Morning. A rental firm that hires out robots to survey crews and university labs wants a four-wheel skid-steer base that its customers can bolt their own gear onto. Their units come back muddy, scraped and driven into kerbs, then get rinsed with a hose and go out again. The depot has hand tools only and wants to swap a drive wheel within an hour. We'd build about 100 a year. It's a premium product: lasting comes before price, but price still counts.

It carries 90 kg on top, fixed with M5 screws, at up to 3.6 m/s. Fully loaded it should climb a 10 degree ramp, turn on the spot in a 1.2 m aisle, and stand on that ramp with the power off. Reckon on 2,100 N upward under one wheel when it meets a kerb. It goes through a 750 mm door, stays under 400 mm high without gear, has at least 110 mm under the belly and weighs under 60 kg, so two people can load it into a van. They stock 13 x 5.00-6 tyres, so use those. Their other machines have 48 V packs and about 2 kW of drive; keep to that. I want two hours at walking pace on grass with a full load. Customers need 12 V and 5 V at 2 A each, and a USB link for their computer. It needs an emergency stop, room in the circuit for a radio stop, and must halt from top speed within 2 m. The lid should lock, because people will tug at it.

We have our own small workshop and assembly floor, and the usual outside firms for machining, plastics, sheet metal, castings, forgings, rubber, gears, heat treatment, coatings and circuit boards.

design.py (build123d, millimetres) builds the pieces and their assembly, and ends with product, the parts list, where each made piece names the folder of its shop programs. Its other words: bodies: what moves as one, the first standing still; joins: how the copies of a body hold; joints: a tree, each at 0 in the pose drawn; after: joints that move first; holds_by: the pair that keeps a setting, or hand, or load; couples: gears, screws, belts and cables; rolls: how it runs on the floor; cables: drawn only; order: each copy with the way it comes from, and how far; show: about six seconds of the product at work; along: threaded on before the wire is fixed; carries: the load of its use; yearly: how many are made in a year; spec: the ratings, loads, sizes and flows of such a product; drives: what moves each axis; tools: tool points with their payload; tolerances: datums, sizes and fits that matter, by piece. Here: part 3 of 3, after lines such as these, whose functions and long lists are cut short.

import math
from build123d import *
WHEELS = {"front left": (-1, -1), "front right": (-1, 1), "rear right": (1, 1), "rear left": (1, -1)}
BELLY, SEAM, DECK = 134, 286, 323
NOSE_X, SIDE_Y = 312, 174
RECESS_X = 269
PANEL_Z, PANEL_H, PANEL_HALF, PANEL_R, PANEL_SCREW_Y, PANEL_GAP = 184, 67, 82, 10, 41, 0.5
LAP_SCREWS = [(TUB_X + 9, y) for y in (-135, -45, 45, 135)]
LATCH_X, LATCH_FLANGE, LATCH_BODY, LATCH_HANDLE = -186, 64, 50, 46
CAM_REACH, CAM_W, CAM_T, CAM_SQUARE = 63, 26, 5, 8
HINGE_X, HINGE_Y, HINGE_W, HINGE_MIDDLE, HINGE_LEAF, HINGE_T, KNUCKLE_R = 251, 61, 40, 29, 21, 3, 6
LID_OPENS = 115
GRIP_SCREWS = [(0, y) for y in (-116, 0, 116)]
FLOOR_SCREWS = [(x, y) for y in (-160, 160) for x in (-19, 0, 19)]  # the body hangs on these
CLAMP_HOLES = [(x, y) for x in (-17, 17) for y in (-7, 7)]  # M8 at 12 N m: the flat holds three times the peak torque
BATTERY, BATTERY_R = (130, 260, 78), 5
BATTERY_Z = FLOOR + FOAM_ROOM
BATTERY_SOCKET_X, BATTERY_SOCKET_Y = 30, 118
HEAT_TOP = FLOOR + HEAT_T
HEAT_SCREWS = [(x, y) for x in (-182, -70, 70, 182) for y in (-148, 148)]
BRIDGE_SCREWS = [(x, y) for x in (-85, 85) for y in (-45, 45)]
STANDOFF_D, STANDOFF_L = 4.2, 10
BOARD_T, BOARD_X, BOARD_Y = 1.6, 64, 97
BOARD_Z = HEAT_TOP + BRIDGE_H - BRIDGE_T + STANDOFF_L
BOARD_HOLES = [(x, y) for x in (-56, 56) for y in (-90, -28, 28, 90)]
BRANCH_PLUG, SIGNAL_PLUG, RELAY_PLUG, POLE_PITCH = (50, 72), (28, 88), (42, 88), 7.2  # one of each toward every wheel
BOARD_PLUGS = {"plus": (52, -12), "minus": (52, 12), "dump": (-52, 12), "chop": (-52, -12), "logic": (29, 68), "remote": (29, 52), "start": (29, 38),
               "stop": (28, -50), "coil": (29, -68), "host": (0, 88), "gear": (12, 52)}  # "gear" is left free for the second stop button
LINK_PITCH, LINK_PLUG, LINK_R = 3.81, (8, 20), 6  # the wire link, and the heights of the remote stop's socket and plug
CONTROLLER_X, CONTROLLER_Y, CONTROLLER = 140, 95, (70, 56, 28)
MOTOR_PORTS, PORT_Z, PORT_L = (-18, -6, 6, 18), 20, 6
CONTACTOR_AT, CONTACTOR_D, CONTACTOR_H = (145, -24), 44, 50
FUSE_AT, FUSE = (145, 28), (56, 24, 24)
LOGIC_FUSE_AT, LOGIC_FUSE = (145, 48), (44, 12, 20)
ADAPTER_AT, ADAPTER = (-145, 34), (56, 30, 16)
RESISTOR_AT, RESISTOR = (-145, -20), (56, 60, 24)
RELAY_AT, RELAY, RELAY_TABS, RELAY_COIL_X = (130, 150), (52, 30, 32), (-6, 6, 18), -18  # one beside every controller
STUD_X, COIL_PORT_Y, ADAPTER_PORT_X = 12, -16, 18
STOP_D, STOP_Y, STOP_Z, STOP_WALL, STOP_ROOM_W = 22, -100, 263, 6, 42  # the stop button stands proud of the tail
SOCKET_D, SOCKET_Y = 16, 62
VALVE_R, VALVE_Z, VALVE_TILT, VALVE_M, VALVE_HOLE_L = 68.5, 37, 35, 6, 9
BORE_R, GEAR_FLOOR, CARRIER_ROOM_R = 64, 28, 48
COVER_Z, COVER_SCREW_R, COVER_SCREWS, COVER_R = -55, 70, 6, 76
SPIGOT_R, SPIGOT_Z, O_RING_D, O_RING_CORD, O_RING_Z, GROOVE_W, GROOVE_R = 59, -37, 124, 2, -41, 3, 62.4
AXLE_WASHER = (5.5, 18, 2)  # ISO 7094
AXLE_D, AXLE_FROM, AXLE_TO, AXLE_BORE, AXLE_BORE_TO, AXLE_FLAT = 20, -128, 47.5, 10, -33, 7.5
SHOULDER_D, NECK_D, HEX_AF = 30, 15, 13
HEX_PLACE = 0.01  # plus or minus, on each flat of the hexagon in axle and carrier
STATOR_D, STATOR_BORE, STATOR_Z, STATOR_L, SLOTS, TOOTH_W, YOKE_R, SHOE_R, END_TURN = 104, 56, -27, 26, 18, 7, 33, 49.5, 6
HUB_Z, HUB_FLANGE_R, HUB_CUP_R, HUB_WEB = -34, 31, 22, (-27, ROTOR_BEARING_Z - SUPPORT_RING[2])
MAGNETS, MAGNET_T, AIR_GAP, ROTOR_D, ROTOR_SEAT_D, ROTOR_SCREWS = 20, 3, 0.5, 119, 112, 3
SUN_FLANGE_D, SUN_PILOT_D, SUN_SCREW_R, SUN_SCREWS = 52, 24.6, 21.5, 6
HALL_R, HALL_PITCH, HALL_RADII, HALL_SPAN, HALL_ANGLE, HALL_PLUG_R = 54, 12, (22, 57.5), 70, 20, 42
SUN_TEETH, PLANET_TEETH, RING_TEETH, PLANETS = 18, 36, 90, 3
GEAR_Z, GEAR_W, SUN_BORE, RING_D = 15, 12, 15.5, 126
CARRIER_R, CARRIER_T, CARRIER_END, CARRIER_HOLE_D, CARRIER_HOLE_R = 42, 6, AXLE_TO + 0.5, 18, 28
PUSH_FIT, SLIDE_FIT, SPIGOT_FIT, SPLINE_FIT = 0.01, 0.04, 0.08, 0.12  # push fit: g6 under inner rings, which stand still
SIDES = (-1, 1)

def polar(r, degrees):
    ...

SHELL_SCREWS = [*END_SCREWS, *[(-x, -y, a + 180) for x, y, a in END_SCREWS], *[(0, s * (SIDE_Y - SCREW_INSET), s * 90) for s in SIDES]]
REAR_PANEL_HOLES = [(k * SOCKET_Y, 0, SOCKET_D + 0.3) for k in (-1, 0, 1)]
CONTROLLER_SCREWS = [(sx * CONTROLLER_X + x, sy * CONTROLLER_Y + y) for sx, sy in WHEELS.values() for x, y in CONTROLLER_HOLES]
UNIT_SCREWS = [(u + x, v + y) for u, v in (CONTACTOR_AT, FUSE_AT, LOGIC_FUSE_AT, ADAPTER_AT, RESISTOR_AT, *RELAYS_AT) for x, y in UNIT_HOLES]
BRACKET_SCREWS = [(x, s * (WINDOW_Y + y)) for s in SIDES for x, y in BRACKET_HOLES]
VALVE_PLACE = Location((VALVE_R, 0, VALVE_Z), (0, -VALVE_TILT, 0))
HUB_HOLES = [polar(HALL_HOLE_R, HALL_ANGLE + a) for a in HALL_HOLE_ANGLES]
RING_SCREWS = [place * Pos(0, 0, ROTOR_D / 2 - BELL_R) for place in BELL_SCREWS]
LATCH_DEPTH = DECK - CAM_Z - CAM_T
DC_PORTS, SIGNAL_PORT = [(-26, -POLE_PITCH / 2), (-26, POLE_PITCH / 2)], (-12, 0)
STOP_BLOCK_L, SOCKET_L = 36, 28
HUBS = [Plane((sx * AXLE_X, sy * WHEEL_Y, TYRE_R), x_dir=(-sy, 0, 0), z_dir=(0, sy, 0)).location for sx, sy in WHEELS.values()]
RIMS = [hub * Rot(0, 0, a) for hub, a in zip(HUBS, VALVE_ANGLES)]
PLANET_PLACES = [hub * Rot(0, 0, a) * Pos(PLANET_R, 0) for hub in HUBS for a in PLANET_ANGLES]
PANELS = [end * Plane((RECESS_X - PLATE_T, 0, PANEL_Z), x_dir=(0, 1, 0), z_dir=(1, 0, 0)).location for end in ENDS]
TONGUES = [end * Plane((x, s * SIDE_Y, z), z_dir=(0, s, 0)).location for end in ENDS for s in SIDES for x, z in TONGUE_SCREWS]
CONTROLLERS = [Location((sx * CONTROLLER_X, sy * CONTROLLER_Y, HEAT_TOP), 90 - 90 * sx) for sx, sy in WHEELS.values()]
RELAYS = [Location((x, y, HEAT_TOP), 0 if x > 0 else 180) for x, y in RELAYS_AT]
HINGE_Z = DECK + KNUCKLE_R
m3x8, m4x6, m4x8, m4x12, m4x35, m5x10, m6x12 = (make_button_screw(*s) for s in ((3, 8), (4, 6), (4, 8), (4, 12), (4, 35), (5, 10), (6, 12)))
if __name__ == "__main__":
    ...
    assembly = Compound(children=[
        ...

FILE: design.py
        *[hub * Pos(0, 0, CARRIER_END + AXLE_WASHER[2]) * m5x10 for hub in HUBS],  # Axle screw
    ])

# ======================================================================== harness

UP, DOWN = (0, 0, 1), (0, 0, -1)
BOARD_TOP, BATTERY_TOP = BOARD_Z + BOARD_T, BATTERY_Z + BATTERY[2] + PORT_L
LEAD_D, LEAD_OFFSET, LEAD_BEND = 2.8, 1.6, (10.6, -49)  # four leads lie side by side in the axle and turn about one centre (y, z)


def cable(d, finish, *through):
    return {"d": d, "finish": finish + " rubber", "through": [["frame", list(at), list(Vector(way).normalized())] for at, way in through]}


def on(place, at, way):
    """A point and a direction of a piece, where that piece stands."""
    plane = Plane(place)
    return plane.from_local_coords(at), plane.from_local_coords(way) - plane.origin


def arch(start, end, top):
    """Up from one socket, across at the height top, and down into another."""
    across = Vector(end[0] - start[0], end[1] - start[1], 0)
    r = min(across.length / 2, top - max(start[2], end[2]))
    step, a, b = across.normalized() * r, Vector(*start[:2], top), Vector(*end[:2], top)
    over = [(a + step, across), (b - step, across)] if across.length > 2 * r + 1 else [((a + b) / 2, across)]
    rise = [(a - Vector(0, 0, r), UP)] * (top - r > start[2] + 1)
    fall = [(b - Vector(0, 0, r), DOWN)] * (top - r > end[2] + 1)
    return [(start, UP), *rise, *over, *fall, (end, DOWN)]


def plug(name):
    return (*BOARD_PLUGS[name], BOARD_TOP)


def wheel_cables(hub, controller_place, relay_place, sx, sy):
    """Three phases and the Hall cable from the stator to the controller, the phases on to the brake relay; supply, bus and relay coil to the power board."""
    coil_z, hall_z = STATOR_Z - END_TURN, HUB_Z - BOARD_T
    starts = [[((*polar(43, a), coil_z), (*polar(-1, a), -0.5)), ((*polar(33, a), coil_z - 4), (*polar(-1, a), -0.1))] for a in (70, 110, 90)]
    starts.append([((*polar(HALL_PLUG_R, HALL_ANGLE), hall_z - 2), (*polar(1, HALL_ANGLE + 90), -0.2)), ((20, 29, hall_z - 5), (-1, 0, 0))])
    cables = []
    for start, (u, v), colour, port in zip(starts, ((1, -1), (-1, -1), (-1, 1), (1, 1)), ("yellow", "blue", "green", "black"), MOTOR_PORTS):
        x, y = u * LEAD_OFFSET, v * LEAD_OFFSET
        slot = [((x, reach, LEAD_BEND[1] + LEAD_BEND[0] - y), (0, -1, 0)) for reach in (SHOULDER_D / 2 + 1, LEAD_BEND[0])]
        inside = [*start, *slot, ((x, y, LEAD_BEND[1]), DOWN), ((x, y, AXLE_FROM), DOWN)]
        cables.append(cable(LEAD_D, colour, *[on(hub, *p) for p in inside], on(controller_place, (CONTROLLER[0] / 2 + PORT_L, port, PORT_Z), (-1, 0, 0))))
    tab = lambda x: tuple(on(relay_place, (x, 0, RELAY[2] + PORT_L), UP)[0])
    for colour, port, x in zip(("yellow", "blue", "green"), MOTOR_PORTS, RELAY_TABS[::1 if sx == sy else -1]):
        start = on(controller_place, ((CONTROLLER[0] + PORT_L) / 2, port, PORT_Z + 3), UP)[0]
        cables.append(cable(LEAD_D, colour, *arch(tuple(start), tab(x), tab(x)[2] + 25)))
    cables.append(cable(3, "black", *arch(tab(RELAY_COIL_X), (sx * RELAY_PLUG[0], sy * RELAY_PLUG[1], BOARD_TOP), BOARD_TOP + 38)))
    top = CONTROLLER[2] + PORT_L
    for (x, y), colour in zip(DC_PORTS, ("red", "black")):
        start = on(controller_place, (x, y, top), UP)[0]
        cables.append(cable(3.5, colour, *arch(tuple(start), (sx * BRANCH_PLUG[0], sy * BRANCH_PLUG[1] + sx * y, BOARD_TOP), BOARD_TOP + 45)))
    start = on(controller_place, (*SIGNAL_PORT, top), UP)[0]
    return [*cables, cable(3.5, "grey", *arch(tuple(start), (sx * SIGNAL_PLUG[0], sy * SIGNAL_PLUG[1], BOARD_TOP), BOARD_TOP + 55))]


def from_rear_panel(y, depth, end, top):
    """From the back of a fitting of the rear panel, round a bend and up to a socket."""
    x = RECESS_X - depth
    return [((x, y, PANEL_Z), (-1, 0, 0)), *arch((x - 25, y, PANEL_Z + 25), end, top)]


def stop_link():
    """Closes the stop loop while no remote stop is plugged in."""
    x, y, z = plug("remote")
    bow = z + LINK_PLUG[1] + 2 * LINK_R
    leg = lambda s, way: [*[((x + s * LINK_PITCH / 2, y, z + h), way) for h in LINK_PLUG], ((x + s * LINK_R, y, bow), way)]
    return cable(1.5, "yellow", *leg(-1, UP), ((x, y, bow + LINK_R), (1, 0, 0)), *leg(1, DOWN)[::-1])


def main_cables():
    fuse_in, fuse_out = ((FUSE_AT[0] + s * STUD_X, FUSE_AT[1], HEAT_TOP + FUSE[2] + PORT_L) for s in SIDES)
    logic_out, logic_in = ((LOGIC_FUSE_AT[0] - s * STUD_X, LOGIC_FUSE_AT[1], HEAT_TOP + LOGIC_FUSE[2] + PORT_L) for s in SIDES)
    chop, dump = ((RESISTOR_AT[0] + RESISTOR[0] / 2 - 6, RESISTOR_AT[1] + s * STUD_X, HEAT_TOP + RESISTOR[2] + PORT_L) for s in SIDES)
    stop_x = NOSE_X - STOP_WALL - STOP_BLOCK_L
    stud_z = HEAT_TOP + CONTACTOR_H + PORT_L
    switched, unswitched = ((CONTACTOR_AT[0] + s * STUD_X, CONTACTOR_AT[1], stud_z) for s in SIDES)
    minus, plus = ((BATTERY_SOCKET_X + s * 5.5, BATTERY_SOCKET_Y, BATTERY_TOP) for s in SIDES)
    beside = (0, -1, 0)  # the battery's cables run along the bridge's rear leg
    return [
        cable(5, "red", (plus, UP), ((58, 118, 243), (1, 0, 0)), ((94, 80, 212), beside), ((112, 42, 208), (1, -1, 0)), (fuse_in, DOWN)),
        cable(5, "black", (minus, UP), ((52, 120, 252), (1, 0, 0)), ((84, 78, 246), beside), ((80, 45, 258), (-0.4, -1, 0.3)),
              ((64, 22, 259), (-0.7, -0.7, -0.3)), (plug("minus"), DOWN)),
        cable(5, "red", *arch(fuse_out, unswitched, stud_z + 30)),
        cable(5, "red", *arch(switched, plug("plus"), BOARD_TOP + 40)),
        cable(5, "red", *arch(fuse_out, logic_in, fuse_out[2] + 25)),
        cable(2.5, "red", *from_rear_panel(SOCKET_Y + 3, SOCKET_L, logic_out, PANEL_Z + 50)),
        cable(2.5, "red", *from_rear_panel(SOCKET_Y - 3, SOCKET_L, plug("logic"), BOARD_TOP + 68)),
        cable(3.5, "red", *arch(dump, plug("dump"), BOARD_TOP + 35)), cable(3.5, "black", *arch(chop, plug("chop"), BOARD_TOP + 35)),
        cable(4, "black", *arch((CONTACTOR_AT[0], CONTACTOR_AT[1] + COIL_PORT_Y, stud_z), plug("coil"), BOARD_TOP + 60)),
        cable(4, "yellow", ((stop_x, STOP_Y, STOP_Z), (-1, 0, 0)), ((stop_x - 20, STOP_Y, STOP_Z), (-1, 0, 0)), ((150, -80, 285), (-1, 0.2, 0.1)),
              ((BOARD_PLUGS["stop"][0] + 30, BOARD_PLUGS["stop"][1] - 7, 290), (-1, 0.2, 0)), ((*BOARD_PLUGS["stop"], 260), DOWN), (plug("stop"), DOWN)),
        stop_link(),
        cable(3, "green", *from_rear_panel(0, SOCKET_L, plug("start"), BOARD_TOP + 62)),
        cable(4, "black", *from_rear_panel(-SOCKET_Y, SOCKET_L, (BATTERY_SOCKET_X, -BATTERY_SOCKET_Y, BATTERY_TOP), BOARD_TOP + 66)),
        cable(3.5, "grey", *arch((ADAPTER_AT[0] + ADAPTER_PORT_X, ADAPTER_AT[1], HEAT_TOP + ADAPTER[2] + PORT_L), plug("host"), BOARD_TOP + 62)),
    ]


# ======================================================================== product


def copies(name, k, n=1):
    """The names of the k-th set of n copies."""
    return [f"{name}-{k * n + i + 1}" for i in range(n)]


def put(names, way=UP, travel=40):
    return {"put": names if isinstance(names, list) else [names], "from": list(way), "travel": travel}


def wheel_parts(k):
    """The copies of one wheel unit, by the name of their piece."""
    counts = {"Cover screw": COVER_SCREWS, "Flange screw": COVER_SCREWS, "Hall screw": len(HUB_HOLES), "Rotor screw": ROTOR_SCREWS, "Sun screw": SUN_SCREWS}
    counts |= {f"Rotor bearing {ring}": 2 for ring in ("inner", "outer")}
    counts |= {f"Planet {p}": PLANETS for p in ("pin", "gear", "clip", "bearing inner", "bearing outer")}
    return {name: copies(name, k, counts[name]) if name in counts else f"{name}-{k + 1}" for name in PIECES}


def wheel_bodies(k, name):
    c = wheel_parts(k)
    turning = [c[p] for p in ("Rim shell", "Tyre", "Valve", "Motor cover", "O-ring", "Lip seal", "Ring gear", "Wheel bearing outer", "Cover bearing outer")]
    return {f"{name} wheel": [*turning, c["Inner flange"], *c["Flange screw"], *c["Cover screw"]],
            f"{name} rotor": [c["Rotor bell"], c["Magnet ring"], c["Sun flange"], c["Sun gear"], *c["Sun screw"], *c["Rotor screw"], *c["Rotor bearing outer"]],
            **{f"{name} planet {i + 1}": [c["Planet gear"][i], c["Planet bearing outer"][i]] for i in range(PLANETS)}}


def wheel_joints(k, name):
    """Positive angles drive forward."""
    places = {f"{name} wheel": HUBS[k], f"{name} rotor": HUBS[k]}
    places |= {f"{name} planet {i + 1}": PLANET_PLACES[k * PLANETS + i] * Pos(0, 0, GEAR_Z + GEAR_W / 2) for i in range(PLANETS)}
    return [{"name": body, "type": "hinge", "on": "frame", "moves": body, "at": list(place.position), "axis": [0, -1, 0]} for body, place in places.items()]


def wheel_couples(k, name):
    c = wheel_parts(k)
    return [*[{"follows": f"{name} planet {i + 1}", "drive": f"{name} wheel", "ratio": RING_TEETH / PLANET_TEETH,
               "between": [c["Planet gear"][i], c["Ring gear"]]} for i in range(PLANETS)],
            {"follows": f"{name} rotor", "drive": f"{name} planet 1", "ratio": -PLANET_TEETH / SUN_TEETH, "between": [c["Sun gear"], c["Planet gear"][0]]}]

def wheel_joins(k):
    c = wheel_parts(k)
    each = lambda first, second, how: [[a, b, how] for a, b in zip(c[first], c[second])]
    return [
        [c["Stator core"], c["Stator hub"], "press"], [c["Ring gear"], c["Rim shell"], "press"], [c["Lip seal"], c["Motor cover"], "press"],
        [c["Sun gear"], c["Sun flange"], "glue"],  # retaining compound fills the play of the spline's flanks
        [c["Slot grommet"], c["Axle"], "glue"], [c["Lead bush"], c["Axle"], "glue"],  # silicone, which also grips the leads and seals the bore
        [c["Circlip"], c["Axle"], "snap"], [c["Grommet"], "Tub-1", "snap"], *each("Planet clip", "Planet pin", "snap"),
        [c["O-ring"], c["Motor cover"], "snap"],  # stretched into its groove
        [c["Tyre"], c["Rim shell"], "press"],  # the air seats the beads, and the rim's two flanges hold them
        *[[p, c["Planet carrier"], "press"] for p in c["Planet pin"]],
        # The outer rings that sit in aluminium also get retaining compound, against creep when hot
        [c["Cover bearing outer"], c["Motor cover"], "press"], [c["Wheel bearing outer"], c["Rim shell"], "press"],
        *[[b, c["Rotor bell"], "press"] for b in c["Rotor bearing outer"]], *each("Planet bearing outer", "Planet gear", "press"),
        # The key and the planets' inner rings, which stand still, are snug push fits between shoulders and clips
        [c["Key"], c["Axle"], "press"], *each("Planet bearing inner", "Planet pin", "press"),
    ]


def wheel_groups(k, name):
    """The wheel unit is built aside, from its stator outward."""
    c, way = wheel_parts(k), lambda place, v: on(place, (0, 0, 0), v)[1]
    out, inward = way(HUBS[k], UP), way(HUBS[k], DOWN)
    bearing = lambda kind, i: [c[f"{kind} bearing inner"][i], c[f"{kind} bearing outer"][i]]
    groups = {
        "stator": [put(c["Stator hub"]), put(c["Stator key"]), put([c["Stator core"], c["Stator winding"]], out),
                   put(c["Hall board"], inward), put(c["Hall screw"], inward)],
        "rotor": [put(c["Rotor bell"]), *[put(bearing("Rotor", i), inward) for i in (1, 0)], put(c["Magnet ring"], inward),
                  *[put(screw, way(HUBS[k] * place, UP), 12) for screw, place in zip(c["Rotor screw"], RING_SCREWS)]],
        "sun": [put(c["Sun flange"]), put(c["Sun gear"], out)],
        **{f"planet {i + 1}": [put(c["Planet gear"][i]), put(bearing("Planet", i), inward)] for i in range(PLANETS)},
        "carrier": [put(c["Planet carrier"]), put(c["Planet pin"], inward), *[put(f"@{name} planet {i + 1}", inward) for i in range(PLANETS)],
                    put(c["Planet clip"], inward)],
        "core": [put(c["Axle"]), put(c["Key"]), put(c["Slot grommet"]), put(c["Lead bush"], inward), put(f"@{name} stator", out, 100),
                 # The rotor is let down along a guide pin in the axle's end thread, which keeps the magnets off the stator
                 put(c["Support ring"], out, 70), put(f"@{name} rotor", out, 100), put(c["Circlip"], out, 60), put(f"@{name} sun", out, 60),
                 put(c["Sun screw"], out), put(f"@{name} carrier", out), put(c["Axle washer"], out), put(c["Axle screw"], out)],
        "cover": [put(c["Motor cover"]), put([c["Cover bearing inner"], c["Cover bearing outer"]], out), put(c["O-ring"], out)],
        "unit": [put(c["Rim shell"]), put([c["Wheel bearing inner"], c["Wheel bearing outer"]], inward, 110), put(c["Ring gear"], inward, 90),
                 put(c["Valve"], way(RIMS[k] * VALVE_PLACE, UP)), put(c["Tyre"], inward, 130),
                 put(c["Inner flange"], inward), put(c["Flange screw"], inward),
                 put(f"@{name} core", inward, 130), put(c["Bearing shim"], inward, 90), put(f"@{name} cover", inward, 110), put(c["Cover screw"], inward),
                 put(c["Lip seal"], inward, 70)],
    }
    return [{"group": f"{name} {group}", "steps": steps} for group, steps in groups.items()]


def end_groups(k, name):
    way = on(PANELS[k], (0, 0, 0), UP)[1]
    inserts = [put(c, on(place, (0, 0, 0), UP)[1], 15) for c, place in zip(copies("Fascia insert", k, 4), TONGUES[4 * k:])]
    stop = [put("Stop button-1", way), put("Stop contacts-1", -way)] if name == "tail" else []
    steps = [put(FASCIAS[k]), *inserts, put(copies("Lap insert", k, len(LAP_SCREWS)), DOWN), put(copies("Panel insert", k, 2), way),
             put(f"Panel gasket-{k + 1}", way), *stop]
    return [{"group": name, "steps": steps}, put(f"@{name}", way), put(copies("Lap screw", k, len(LAP_SCREWS)), DOWN),
            *[put(c, on(place, (0, 0, 0), UP)[1], 15) for c, place in zip(copies("Fascia screw", k, 4), TONGUES[4 * k:])]]


def made(folder, material, finish):
    return {"folder": folder, "material": material, "finish": finish}


def bought(name, finish, material, grams, **more):
    return {"bought": name, "finish": finish, "material": material, "grams": grams, **more}


def thread(male, d, pitch, z0, z1):
    return [{"male": male, "d": d, "pitch": pitch, "from": [0, 0, z0], "to": [0, 0, z1]}]


def hexagon_flats(across):
    return [{"at": [*polar(across / 2, 30 + 60 * k), (GEAR_FLOOR + AXLE_TO) / 2], "place": HEX_PLACE} for k in range(6)]


BODY_PAINT, LID_COLOUR = "#2c3542 paint", "#45464a paint"
FASCIAS = ("Fascia-1", "Tail fascia-1")
STATOR_NAME = "frameless BLDC stator 104 x 26, 18 slots, with keyway, 48 V 500 W"
HINGE_NAME = "torque hinge 40 x 42, 4 N m, stop at 115 deg"
LATCH_NAME = "flush quarter-turn pull latch, 2 inch, with lock"
PIECES = {
    "Tub": made("tub", "aluminium 5052-H32", BODY_PAINT),
    "Fascia": made("fascia", "PETG", BODY_PAINT),
    "Tail fascia": made("tail_fascia", "PETG", BODY_PAINT),
    "Nut block": made("nut_block", "aluminium 6061-T6", BODY_PAINT),
    "Hinge plate": made("hinge_plate", "mild steel S235", "zinc steel"),
    "Upper shell": made("upper_shell", "ABS", BODY_PAINT),
    "Slot nut": made("slot_nut", "mild steel S235", "zinc steel"),
    "Front panel": made("front_panel", "aluminium 6061-T6", BODY_PAINT),
    "Rear panel": made("rear_panel", "aluminium 6061-T6", BODY_PAINT),
    "Panel gasket": made("panel_gasket", "foam", "black foam"),  # all foam is self-adhesive closed-cell EPDM
    "Lid": made("lid", "aluminium 6061-T6", LID_COLOUR),
    "Lid gasket": made("lid_gasket", "foam", "black foam"),
    "Hole strip": made("hole_strip", "foam", "black foam"),
    "Cable tube": made("cable_tube", "PETG", "#f01820 plastic"),
    "Latch cam": made("latch_cam", "structural steel S355", "zinc steel"),
    "Cross member": made("cross_member", "aluminium 6061-T6", "aluminium"),
    "Axle clamp": made("axle_clamp", "structural steel S355", "zinc steel"),
    "Heat plate": made("heat_plate", "aluminium 6061-T6", "aluminium"),
    "Battery bridge": made("battery_bridge", "aluminium 5052-H32", "aluminium"),
    "Battery pad": made("battery_pad", "foam", "black foam"),
    "Battery bracket": made("battery_bracket", "aluminium 5052-H32", "aluminium"),
    "Side pad": made("side_pad", "foam", "black foam"),
    "Power board": made("power_board", "FR4", "green plastic"),
    "Hall board": made("hall_board", "FR4", "green plastic"),
    "Rim shell": made("rim_shell", "aluminium A356", "polished aluminium"),
    "Motor cover": made("motor_cover", "aluminium A356", "polished aluminium"),
    "Inner flange": made("inner_flange", "aluminium A356", "polished aluminium"),
    "Grip": made("grip", "aluminium 5052-H32", BODY_PAINT),
    "Axle": made("axle", "alloy steel 42CrMo4", "blackened steel"),
    "Stator hub": made("stator_hub", "aluminium 6061-T6", "aluminium"),
    "Rotor bell": made("rotor_bell", "aluminium 6061-T6", "aluminium"),
    "Sun flange": made("sun_flange", "alloy steel 42CrMo4", "steel"),
    "Sun gear": made("sun_gear", "case-hardening steel 16MnCr5", "steel"),
    "Planet gear": made("planet_gear", "case-hardening steel 16MnCr5", "steel"),
    "Ring gear": made("ring_gear", "alloy steel 42CrMo4", "steel"),
    "Planet pin": made("planet_pin", "alloy steel 42CrMo4", "steel"),
    "Planet carrier": made("planet_carrier", "alloy steel 42CrMo4", "steel"),
    "Tyre": bought("tubeless knobby tyre 13 x 5.00-6", "black rubber", "rubber NR", 2100),
    "Valve": bought("screw-in tubeless valve M6 with seal and cap", "black plastic", "brass", 8, threads=thread(True, VALVE_M, 1, 0, -6)),
    "Stator core": bought(STATOR_NAME, "steel", "electrical steel", 740),
    "Stator winding": bought(STATOR_NAME, "copper", "copper", 420),
    "Magnet ring": bought("frameless BLDC outer rotor 119 x 44, 20 magnets", "blackened steel", "steel", 725),
    **{f"{use} bearing {ring}": {"bought": f"BEARING {size}"} for use, size in (("Wheel", 6204), ("Cover", 6005), ("Rotor", 6903), ("Planet", 608))
       for ring in ("inner", "outer")},
    "Lip seal": bought("radial shaft seal 22 x 35 x 7 NBR", "black rubber", "rubber NBR", 7),
    "O-ring": {"bought": f"ORING {O_RING_D}x{O_RING_CORD}", "material": "rubber NBR"},
    "Grommet": bought("grommet 20 x 25 for 4 mm sheet, EPDM", "black rubber", "rubber EPDM", 3),
    "Slot grommet": bought("oval grommet 16 x 8, silicone", "black rubber", "silicone", 0.4),
    "Lead bush": bought("cable bush 10 x 8, silicone", "black rubber", "silicone", 0.4),
    "Key": bought("parallel key DIN 6885 A 6 x 6 x 14", "steel", "steel", 4),
    "Stator key": bought("parallel key DIN 6885 A 4 x 4 x 22", "steel", "steel", 2.7),
    "Circlip": bought("circlip DIN 471 17 x 1", "blackened steel", "spring steel", 1, flexible=True),
    "Planet clip": bought("circlip DIN 471 8 x 0.8", "blackened steel", "spring steel", 0.2, flexible=True),
    "Axle washer": bought("washer ISO 7094 M5", "zinc steel", "steel", 3.6),
    "Cam washer": bought("washer ISO 7094 M5", "zinc steel", "steel", 3.6),
    "Support ring": bought("support washer DIN 988 17 x 24 x 1.5", "steel", "spring steel", 2.7),
    "Bearing shim": bought("shim washer DIN 988 25 x 35 x 0.5", "steel", "steel", 1.8),
    "Tube plug": bought("membrane grommet 24, EPDM", "black rubber", "rubber EPDM", 2),
    "Hinge base": bought(HINGE_NAME, "black paint", "zinc", 25),
    "Hinge wing": bought(HINGE_NAME, "black paint", "zinc", 30),
    "Latch housing": bought(LATCH_NAME, "chrome", "stainless steel 316", 110, threads=thread(True, LATCH_BODY, 1.5, -4, -22)),
    "Latch handle": bought(LATCH_NAME, "chrome", "stainless steel 316", 90,
                           threads=thread(False, 5, 0.8, -LATCH_DEPTH - CAM_T + 0.3, -LATCH_DEPTH - CAM_T + 12)),
    "Latch nut": bought("lock nut M50 x 1.5, polyamide", "black plastic", "PA6", 7, threads=thread(False, LATCH_BODY, 1.5, 0, -6)),
    "Battery": bought("Li-ion battery pack 13S6P 48 V 20 Ah, 60 A, with BMS protection, thermistor and fused one-way charge port",
                      "#2a62b8 plastic", "lithium cells", 4600),
    "Motor controller": bought("BLDC motor controller 75 V 50 A with CAN, enable, Hall and motor thermistor inputs, aluminium case",
                               "black anodised aluminium", "aluminium", 190),
    "Contactor": bought("DC contactor 100 A with auxiliary contact, coil 48 V 3 W", "light grey plastic", "PA6-GF30", 190),
    "Main fuse": bought("MIDI fuse 60 A 58 V in its holder", "black plastic", "PA6-GF30", 60),
    "Logic fuse": bought("blade fuse 5 A 58 V in its holder", "black plastic", "PA6-GF30", 15),
    "Brake relay": bought("power relay, 2 NC 40 A, coil 48 V 1.7 W, flange mount", "dark grey plastic", "PA6-GF30", 90),
    "Brake resistor": bought("braking resistor 1.1 ohm 150 W, 2 kJ pulse, aluminium case", "aluminium", "aluminium", 220),
    "CAN adapter": bought("isolated USB to CAN adapter 5 V", "dark grey plastic", "ABS", 30),
    "Stop button": bought("emergency stop head 22 mm, latching", "red plastic", "PA6", 30, threads=thread(True, STOP_D, 1, -1, -17)),
    "Stop contacts": bought("emergency stop switch block, 2 NC, 60 V 6 A", "yellow plastic", "PA6", 35, threads=thread(False, STOP_D, 1, 0, -15)),
    "Main switch": bought("latching push switch 16 mm, 60 V 5 A", "stainless steel", "stainless steel 304", 18, threads=thread(True, SOCKET_D, 1, -1, -14)),
    "Start button": bought("momentary push button 16 mm, 1 NO, 60 V 2 A", "stainless steel", "stainless steel 304", 16,
                           threads=thread(True, SOCKET_D, 1, -1, -14)),
    "Charging socket": bought("charging socket GX16, 3 pins, 60 V 7 A", "chrome", "zinc", 15, threads=thread(True, SOCKET_D, 1, -1, -14)),
    "Panel nut": bought("lock nut M16 x 1", "nickel", "brass", 3, threads=thread(False, SOCKET_D, 1, 0, -3)),
    "Fascia insert": {"bought": "INSERT M4x8"}, "Lap insert": {"bought": "INSERT M4x8"}, "Panel insert": {"bought": "INSERT M5x8"},
    "Standoff": {"bought": f"STANDOFF M3x{STANDOFF_L}"},
    "Fascia screw": {"bought": "ISO10642 M4x10", "finish": "blackened steel"}, "Hinge screw": {"bought": "ISO7380 M4x8", "finish": "blackened steel"},
    "Lap screw": {"bought": "ISO10642 M4x10", "finish": "blackened steel"}, "Hinge bolt": {"bought": "ISO7380 M4x35", "finish": "blackened steel"},
    "Shell screw": {"bought": "ISO7380 M4x12", "finish": "stainless steel"}, "Panel screw": {"bought": "ISO10642 M5x12", "finish": "stainless steel"},
    "Floor screw": {"bought": "ISO7380 M6x12", "finish": "blackened steel"}, "Plate screw": {"bought": "ISO7380 M5x10", "finish": "blackened steel"},
    "Unit screw": {"bought": "ISO7380 M4x8"}, "Bridge screw": {"bought": "ISO7380 M4x6"}, "Cam screw": {"bought": "ISO7380 M5x10"},
    "Axle screw": {"bought": "ISO7380 M5x10"}, "Rotor screw": {"bought": "ISO7380 M3x8"}, "Sun screw": {"bought": "ISO10642 M3x12"},
    "Clamp screw": {"bought": "ISO4762 M8x30"}, "Cover screw": {"bought": "ISO4762 M5x20", "finish": "stainless steel"},
    "Flange screw": {"bought": "ISO10642 M4x16", "finish": "stainless steel"}, "Grip screw": {"bought": "ISO7380 M6x16", "finish": "blackened steel"},
    "Board screw": {"bought": "ISO4762 M3x6"}, "Hall screw": {"bought": "ISO4762 M3x6"},
}
NUMBERED = list(enumerate(WHEELS))
PEAK_TORQUE = 90

product = {
    "name": "Four-wheel skid-steer base",
    "yearly": 100,
    "pieces": PIECES,
    "bodies": {
        "frame": ["Tub-1"],
        **{body: parts for k, name in NUMBERED for body, parts in wheel_bodies(k, name).items()},
        "lid": ["Lid-1", "Cable tube-1", "Tube plug-1", *copies("Hole strip", 0, 2), "Latch housing-1", "Latch nut-1",
                *copies("Hinge wing", 0, 2), *copies("Hinge screw", 0, 4)],
        "latch": ["Latch handle-1", "Latch cam-1", "Cam washer-1", "Cam screw-1"],
    },
    "joins": [
        *[join for k, _ in NUMBERED for join in wheel_joins(k)],
        # The brass inserts are melted in, and the standoffs clinched
        *[[c, fascia, "press"] for k, fascia in enumerate(FASCIAS)
          for c in copies("Fascia insert", k, 4) + copies("Lap insert", k, len(LAP_SCREWS)) + copies("Panel insert", k, 2)],
        *[[c, "Battery bridge-1", "press"] for c in copies("Standoff", 0, len(BOARD_HOLES))],
        *[[f"Panel gasket-{k + 1}", fascia, "glue"] for k, fascia in enumerate(FASCIAS)],
        *[[fascia, "Tub-1", "glue"] for fascia in FASCIAS],  # polyurethane sealant in the lap and up both walls
        *[[c, "Tub-1", "weld"] for c in copies("Nut block", 0, 2)],
        *[[c, "Battery bridge-1", "glue"] for c in copies("Side pad", 0, 2)], *[[f"Side pad-{k + 2}", f"Battery bracket-{k}", "glue"] for k in (1, 2)],
        ["Lid gasket-1", "Upper shell-1", "glue"], ["Cable tube-1", "Lid-1", "glue"], ["Battery pad-1", "Tub-1", "glue"],
        ["Battery pad-2", "Battery bridge-1", "glue"], *[[c, "Lid-1", "glue"] for c in copies("Hole strip", 0, 2)],
        ["Tube plug-1", "Cable tube-1", "press"],
    ],
    "joints": [
        *[joint for k, name in NUMBERED for joint in wheel_joints(k, name)],
        # The hinges' 8 N m hold the lid, which weighs on them with 6 N m, at any angle; it is opened with its payload off
        {"name": "lid", "type": "hinge", "on": "frame", "moves": "lid", "at": [HINGE_X, 0, HINGE_Z], "axis": [0, 1, 0],
         "range": [0, LID_OPENS], "after": {"latch": 90}, "holds_by": ["Hinge base-1", "Hinge wing-1"]},
        {"name": "latch", "type": "hinge", "on": "lid", "moves": "latch", "at": [LATCH_X, 0, DECK], "axis": [0, 0, 1],
         "range": [0, 90], "holds_by": ["Latch housing-1", "Latch handle-1"]},
    ],
    "couples": [couple for k, name in NUMBERED for couple in wheel_couples(k, name)],
    # 500 W at 1,050 rpm are 4.5 N m, and 45 A give 19 N m; 5 to 1 less 5% loss. The gears run in grease; the brake is electrical only.
    # A spin at full payload takes 31 to 47 N m for some seconds: each controller eases off from 85 deg C at its motor's thermistor, and stops at 100
    "drives": [{"joint": f"{name} wheel", "by": [f"Stator core-{k + 1}", f"Magnet ring-{k + 1}"], "rated": 21,
                "peak": PEAK_TORQUE, "speed": 1260, "brake": False} for k, name in NUMBERED],
    "rolls": {"along": [-1, 0, 0], "wheels": [[f"{name} wheel", f"Tyre-{k + 1}"] for k, name in NUMBERED]},
    "tools": [{"on": "Lid-1", "at": [0, 0, DECK], "payload_kg": 90}],
    "carries": [{"on": ["Lid-1"], "newtons": 883}],
    # Rails
    #   48 V drive: battery 13S6P, 60 A peak, through the 60 A main fuse and the contactor (10 AWG) to the power board; four branches, 20 A fuses, XT60, 12 AWG
    #   48 V logic: from the main fuse (10 AWG) through the 5 A logic fuse and the main switch (16 AWG); it feeds both converters, precharge and coils
    #   12 V 2 A and 5 V 2 A: converters on the power board, at its payload sockets; they stay on when the stop button is pressed
    #   5 V 20 mA: from each controller to its Hall board
    # Motors: one controller each, 15 A from the battery and 45 A in the phases at peak; three leads of 2.5 mm2 through the axle
    # Hall boards: six cores through the axle to the controller's Hall and thermistor inputs
    # Bus: CAN and the enable line from the power board to each controller (grey); the USB adapter hangs on "host"
    # Accelerometer on the power board: by it the controllers hold the net force to half the weight, and descents to 3 m/s, or 0.6 m/s on a full pack
    # Start button ("start"): sets the run relay, which holds itself. The rail precharges; 1.8 s later the brake relays open and the contactor closes,
    #   whose auxiliary contact ("coil") enables the controllers. They move off only after a command of zero
    # Stop button ("stop"), in series with a radio stop ("remote", else its link) and the second button on the gear ("gear", which has no link):
    #   it drops the run relay and the enable line at once, and the
    #   controllers brake, from 3.6 m/s in 0.75 s on a grip of 0.5. The contactor stays in for 1.2 to 1.8 s. Releasing the button starts nothing
    # Brake resistor ("dump", "chop"; 30 A fuse, 12 AWG): the board's chopper gives it up to 3 kW above 58 V, when the battery is full or cut off
    # Brake relays: one a motor, switched with the contactor's coil. Without power they short the phases: the loaded robot creeps down 10 degrees at 0.1 m/s
    # Charging socket: two cores to the battery's own fused charging port, whose diode keeps the socket's pins dead
    "cables": [*[c for *places, corner in zip(HUBS, CONTROLLERS, RELAYS, WHEELS.values()) for c in wheel_cables(*places, *corner)], *main_cables()],
    "order": [
        *[group for k, name in NUMBERED for group in wheel_groups(k, name)],
        put("Tub-1"), put(copies("Nut block", 0, 2)),
        *[put(f"Grommet-{k + 1}", (0, -sy, 0), 15) for k, (_, sy) in enumerate(WHEELS.values())],
        put(copies("Cross member", 0, 2), UP, 170), put(copies("Floor screw", 0, 2 * len(FLOOR_SCREWS)), DOWN),
        put("Heat plate-1", UP, 170), put(copies("Plate screw", 0, len(HEAT_SCREWS)), DOWN),
        *end_groups(0, "nose"), *end_groups(1, "tail"),
        put(copies("Grip", 0, 2), DOWN), put(copies("Grip screw", 0, 2 * len(GRIP_SCREWS)), DOWN),
        *[put(f"@{name} unit", (0, sy, 0), 90) for name, (_, sy) in WHEELS.items()],
        put(copies("Axle clamp", 0, 4), UP, 150), put(copies("Clamp screw", 0, 4 * len(CLAMP_HOLES)), UP, 150),
        put([*copies("Motor controller", 0, 4), "Contactor-1", "Main fuse-1", "Logic fuse-1", "CAN adapter-1", "Brake resistor-1"], UP, 170),
        put(copies("Brake relay", 0, 4), UP, 170),
        put(copies("Unit screw", 0, len(CONTROLLER_SCREWS + UNIT_SCREWS)), UP, 170),
        *[{"group": f"bracket {k}", "steps": [put(f"Battery bracket-{k}"), put(f"Side pad-{k + 2}", (0, -s, 0))]} for k, s in enumerate(SIDES, 1)],
        put("@bracket 1", UP, 170), put("@bracket 2", UP, 170), put("Battery pad-1", UP, 170), put("Battery-1", UP, 170),
        {"group": "bridge", "steps": [put("Battery bridge-1"), put(copies("Standoff", 0, len(BOARD_HOLES)), DOWN, 90), put("Battery pad-2", DOWN, 90),
                                      put("Side pad-1", (-1, 0, 0)), put("Side pad-2", (1, 0, 0)), put("Power board-1"),
                                      put(copies("Board screw", 0, len(BOARD_HOLES)))]},
        put("@bridge", UP, 170), put(copies("Bridge screw", 0, len(BRIDGE_SCREWS + BRACKET_SCREWS)), UP, 170),
        {"group": "controls", "steps": [put("Rear panel-1"), put(["Start button-1", "Main switch-1", "Charging socket-1"], (1, 0, 0)),
                                        put(copies("Panel nut", 0, len(REAR_PANEL_HOLES)), (-1, 0, 0))]},
        put("@controls", (1, 0, 0), 100), put(copies("Panel screw", 1, 2), (1, 0, 0), 60), put("Front panel-1", (-1, 0, 0), 60),
        put(copies("Panel screw", 0, 2), (-1, 0, 0), 60),
        *[put(f"Slot nut-{k + 1}", (*polar(1, a), 0), 15) for k, (_, _, a) in enumerate(SHELL_SCREWS)],
        {"group": "hatch", "steps": [put("Lid-1"), put("Cable tube-1"), put("Tube plug-1", DOWN), put(copies("Hole strip", 0, 2), DOWN),
                                     put(["Latch housing-1", "Latch handle-1"], UP, 50), put("Latch nut-1", DOWN)]},
        {"group": "top", "steps": [put("Upper shell-1"), put(copies("Hinge plate", 0, 2), DOWN), put("Lid gasket-1"), put("@hatch", UP, 60),
                                   *[put([f"Hinge base-{k}", f"Hinge wing-{k}"]) for k in (1, 2)], put(copies("Hinge screw", 0, 4)),
                                   put(copies("Hinge bolt", 0, 4), UP, 50),
                                   put("Latch cam-1", DOWN), put("Cam washer-1", DOWN), put("Cam screw-1", DOWN)]},
        put("@top", UP, 60), put(copies("Shell screw", 0, len(SHELL_SCREWS)), UP, 60),
    ],
    "show": [{"move": {"roll": 1040}, "seconds": 1.8}, {"move": {"roll": 0}, "seconds": 1.8},
             {"move": {"latch": 90}, "seconds": 0.3}, {"move": {"lid": LID_OPENS}, "seconds": 1},
             {"move": {"lid": 0}, "seconds": 0.8}, {"move": {"latch": 0}, "seconds": 0.3}],
    "tolerances": {"Axle": {"features": hexagon_flats(HEX_AF - SLIDE_FIT)}, "Planet carrier": {"features": hexagon_flats(HEX_AF)}},
    "spec": {"size": [780, 639, 345], "grams": 54000, "volts": 48, "watts": 2000,
             "loads": [{"on": "Axle-1", "newtons": 2100, "way": list(UP), "at": list(HUBS[0].position)},  # a kerb under one wheel
                       {"joint": "front left wheel", "newton_metres": PEAK_TORQUE}]},
}
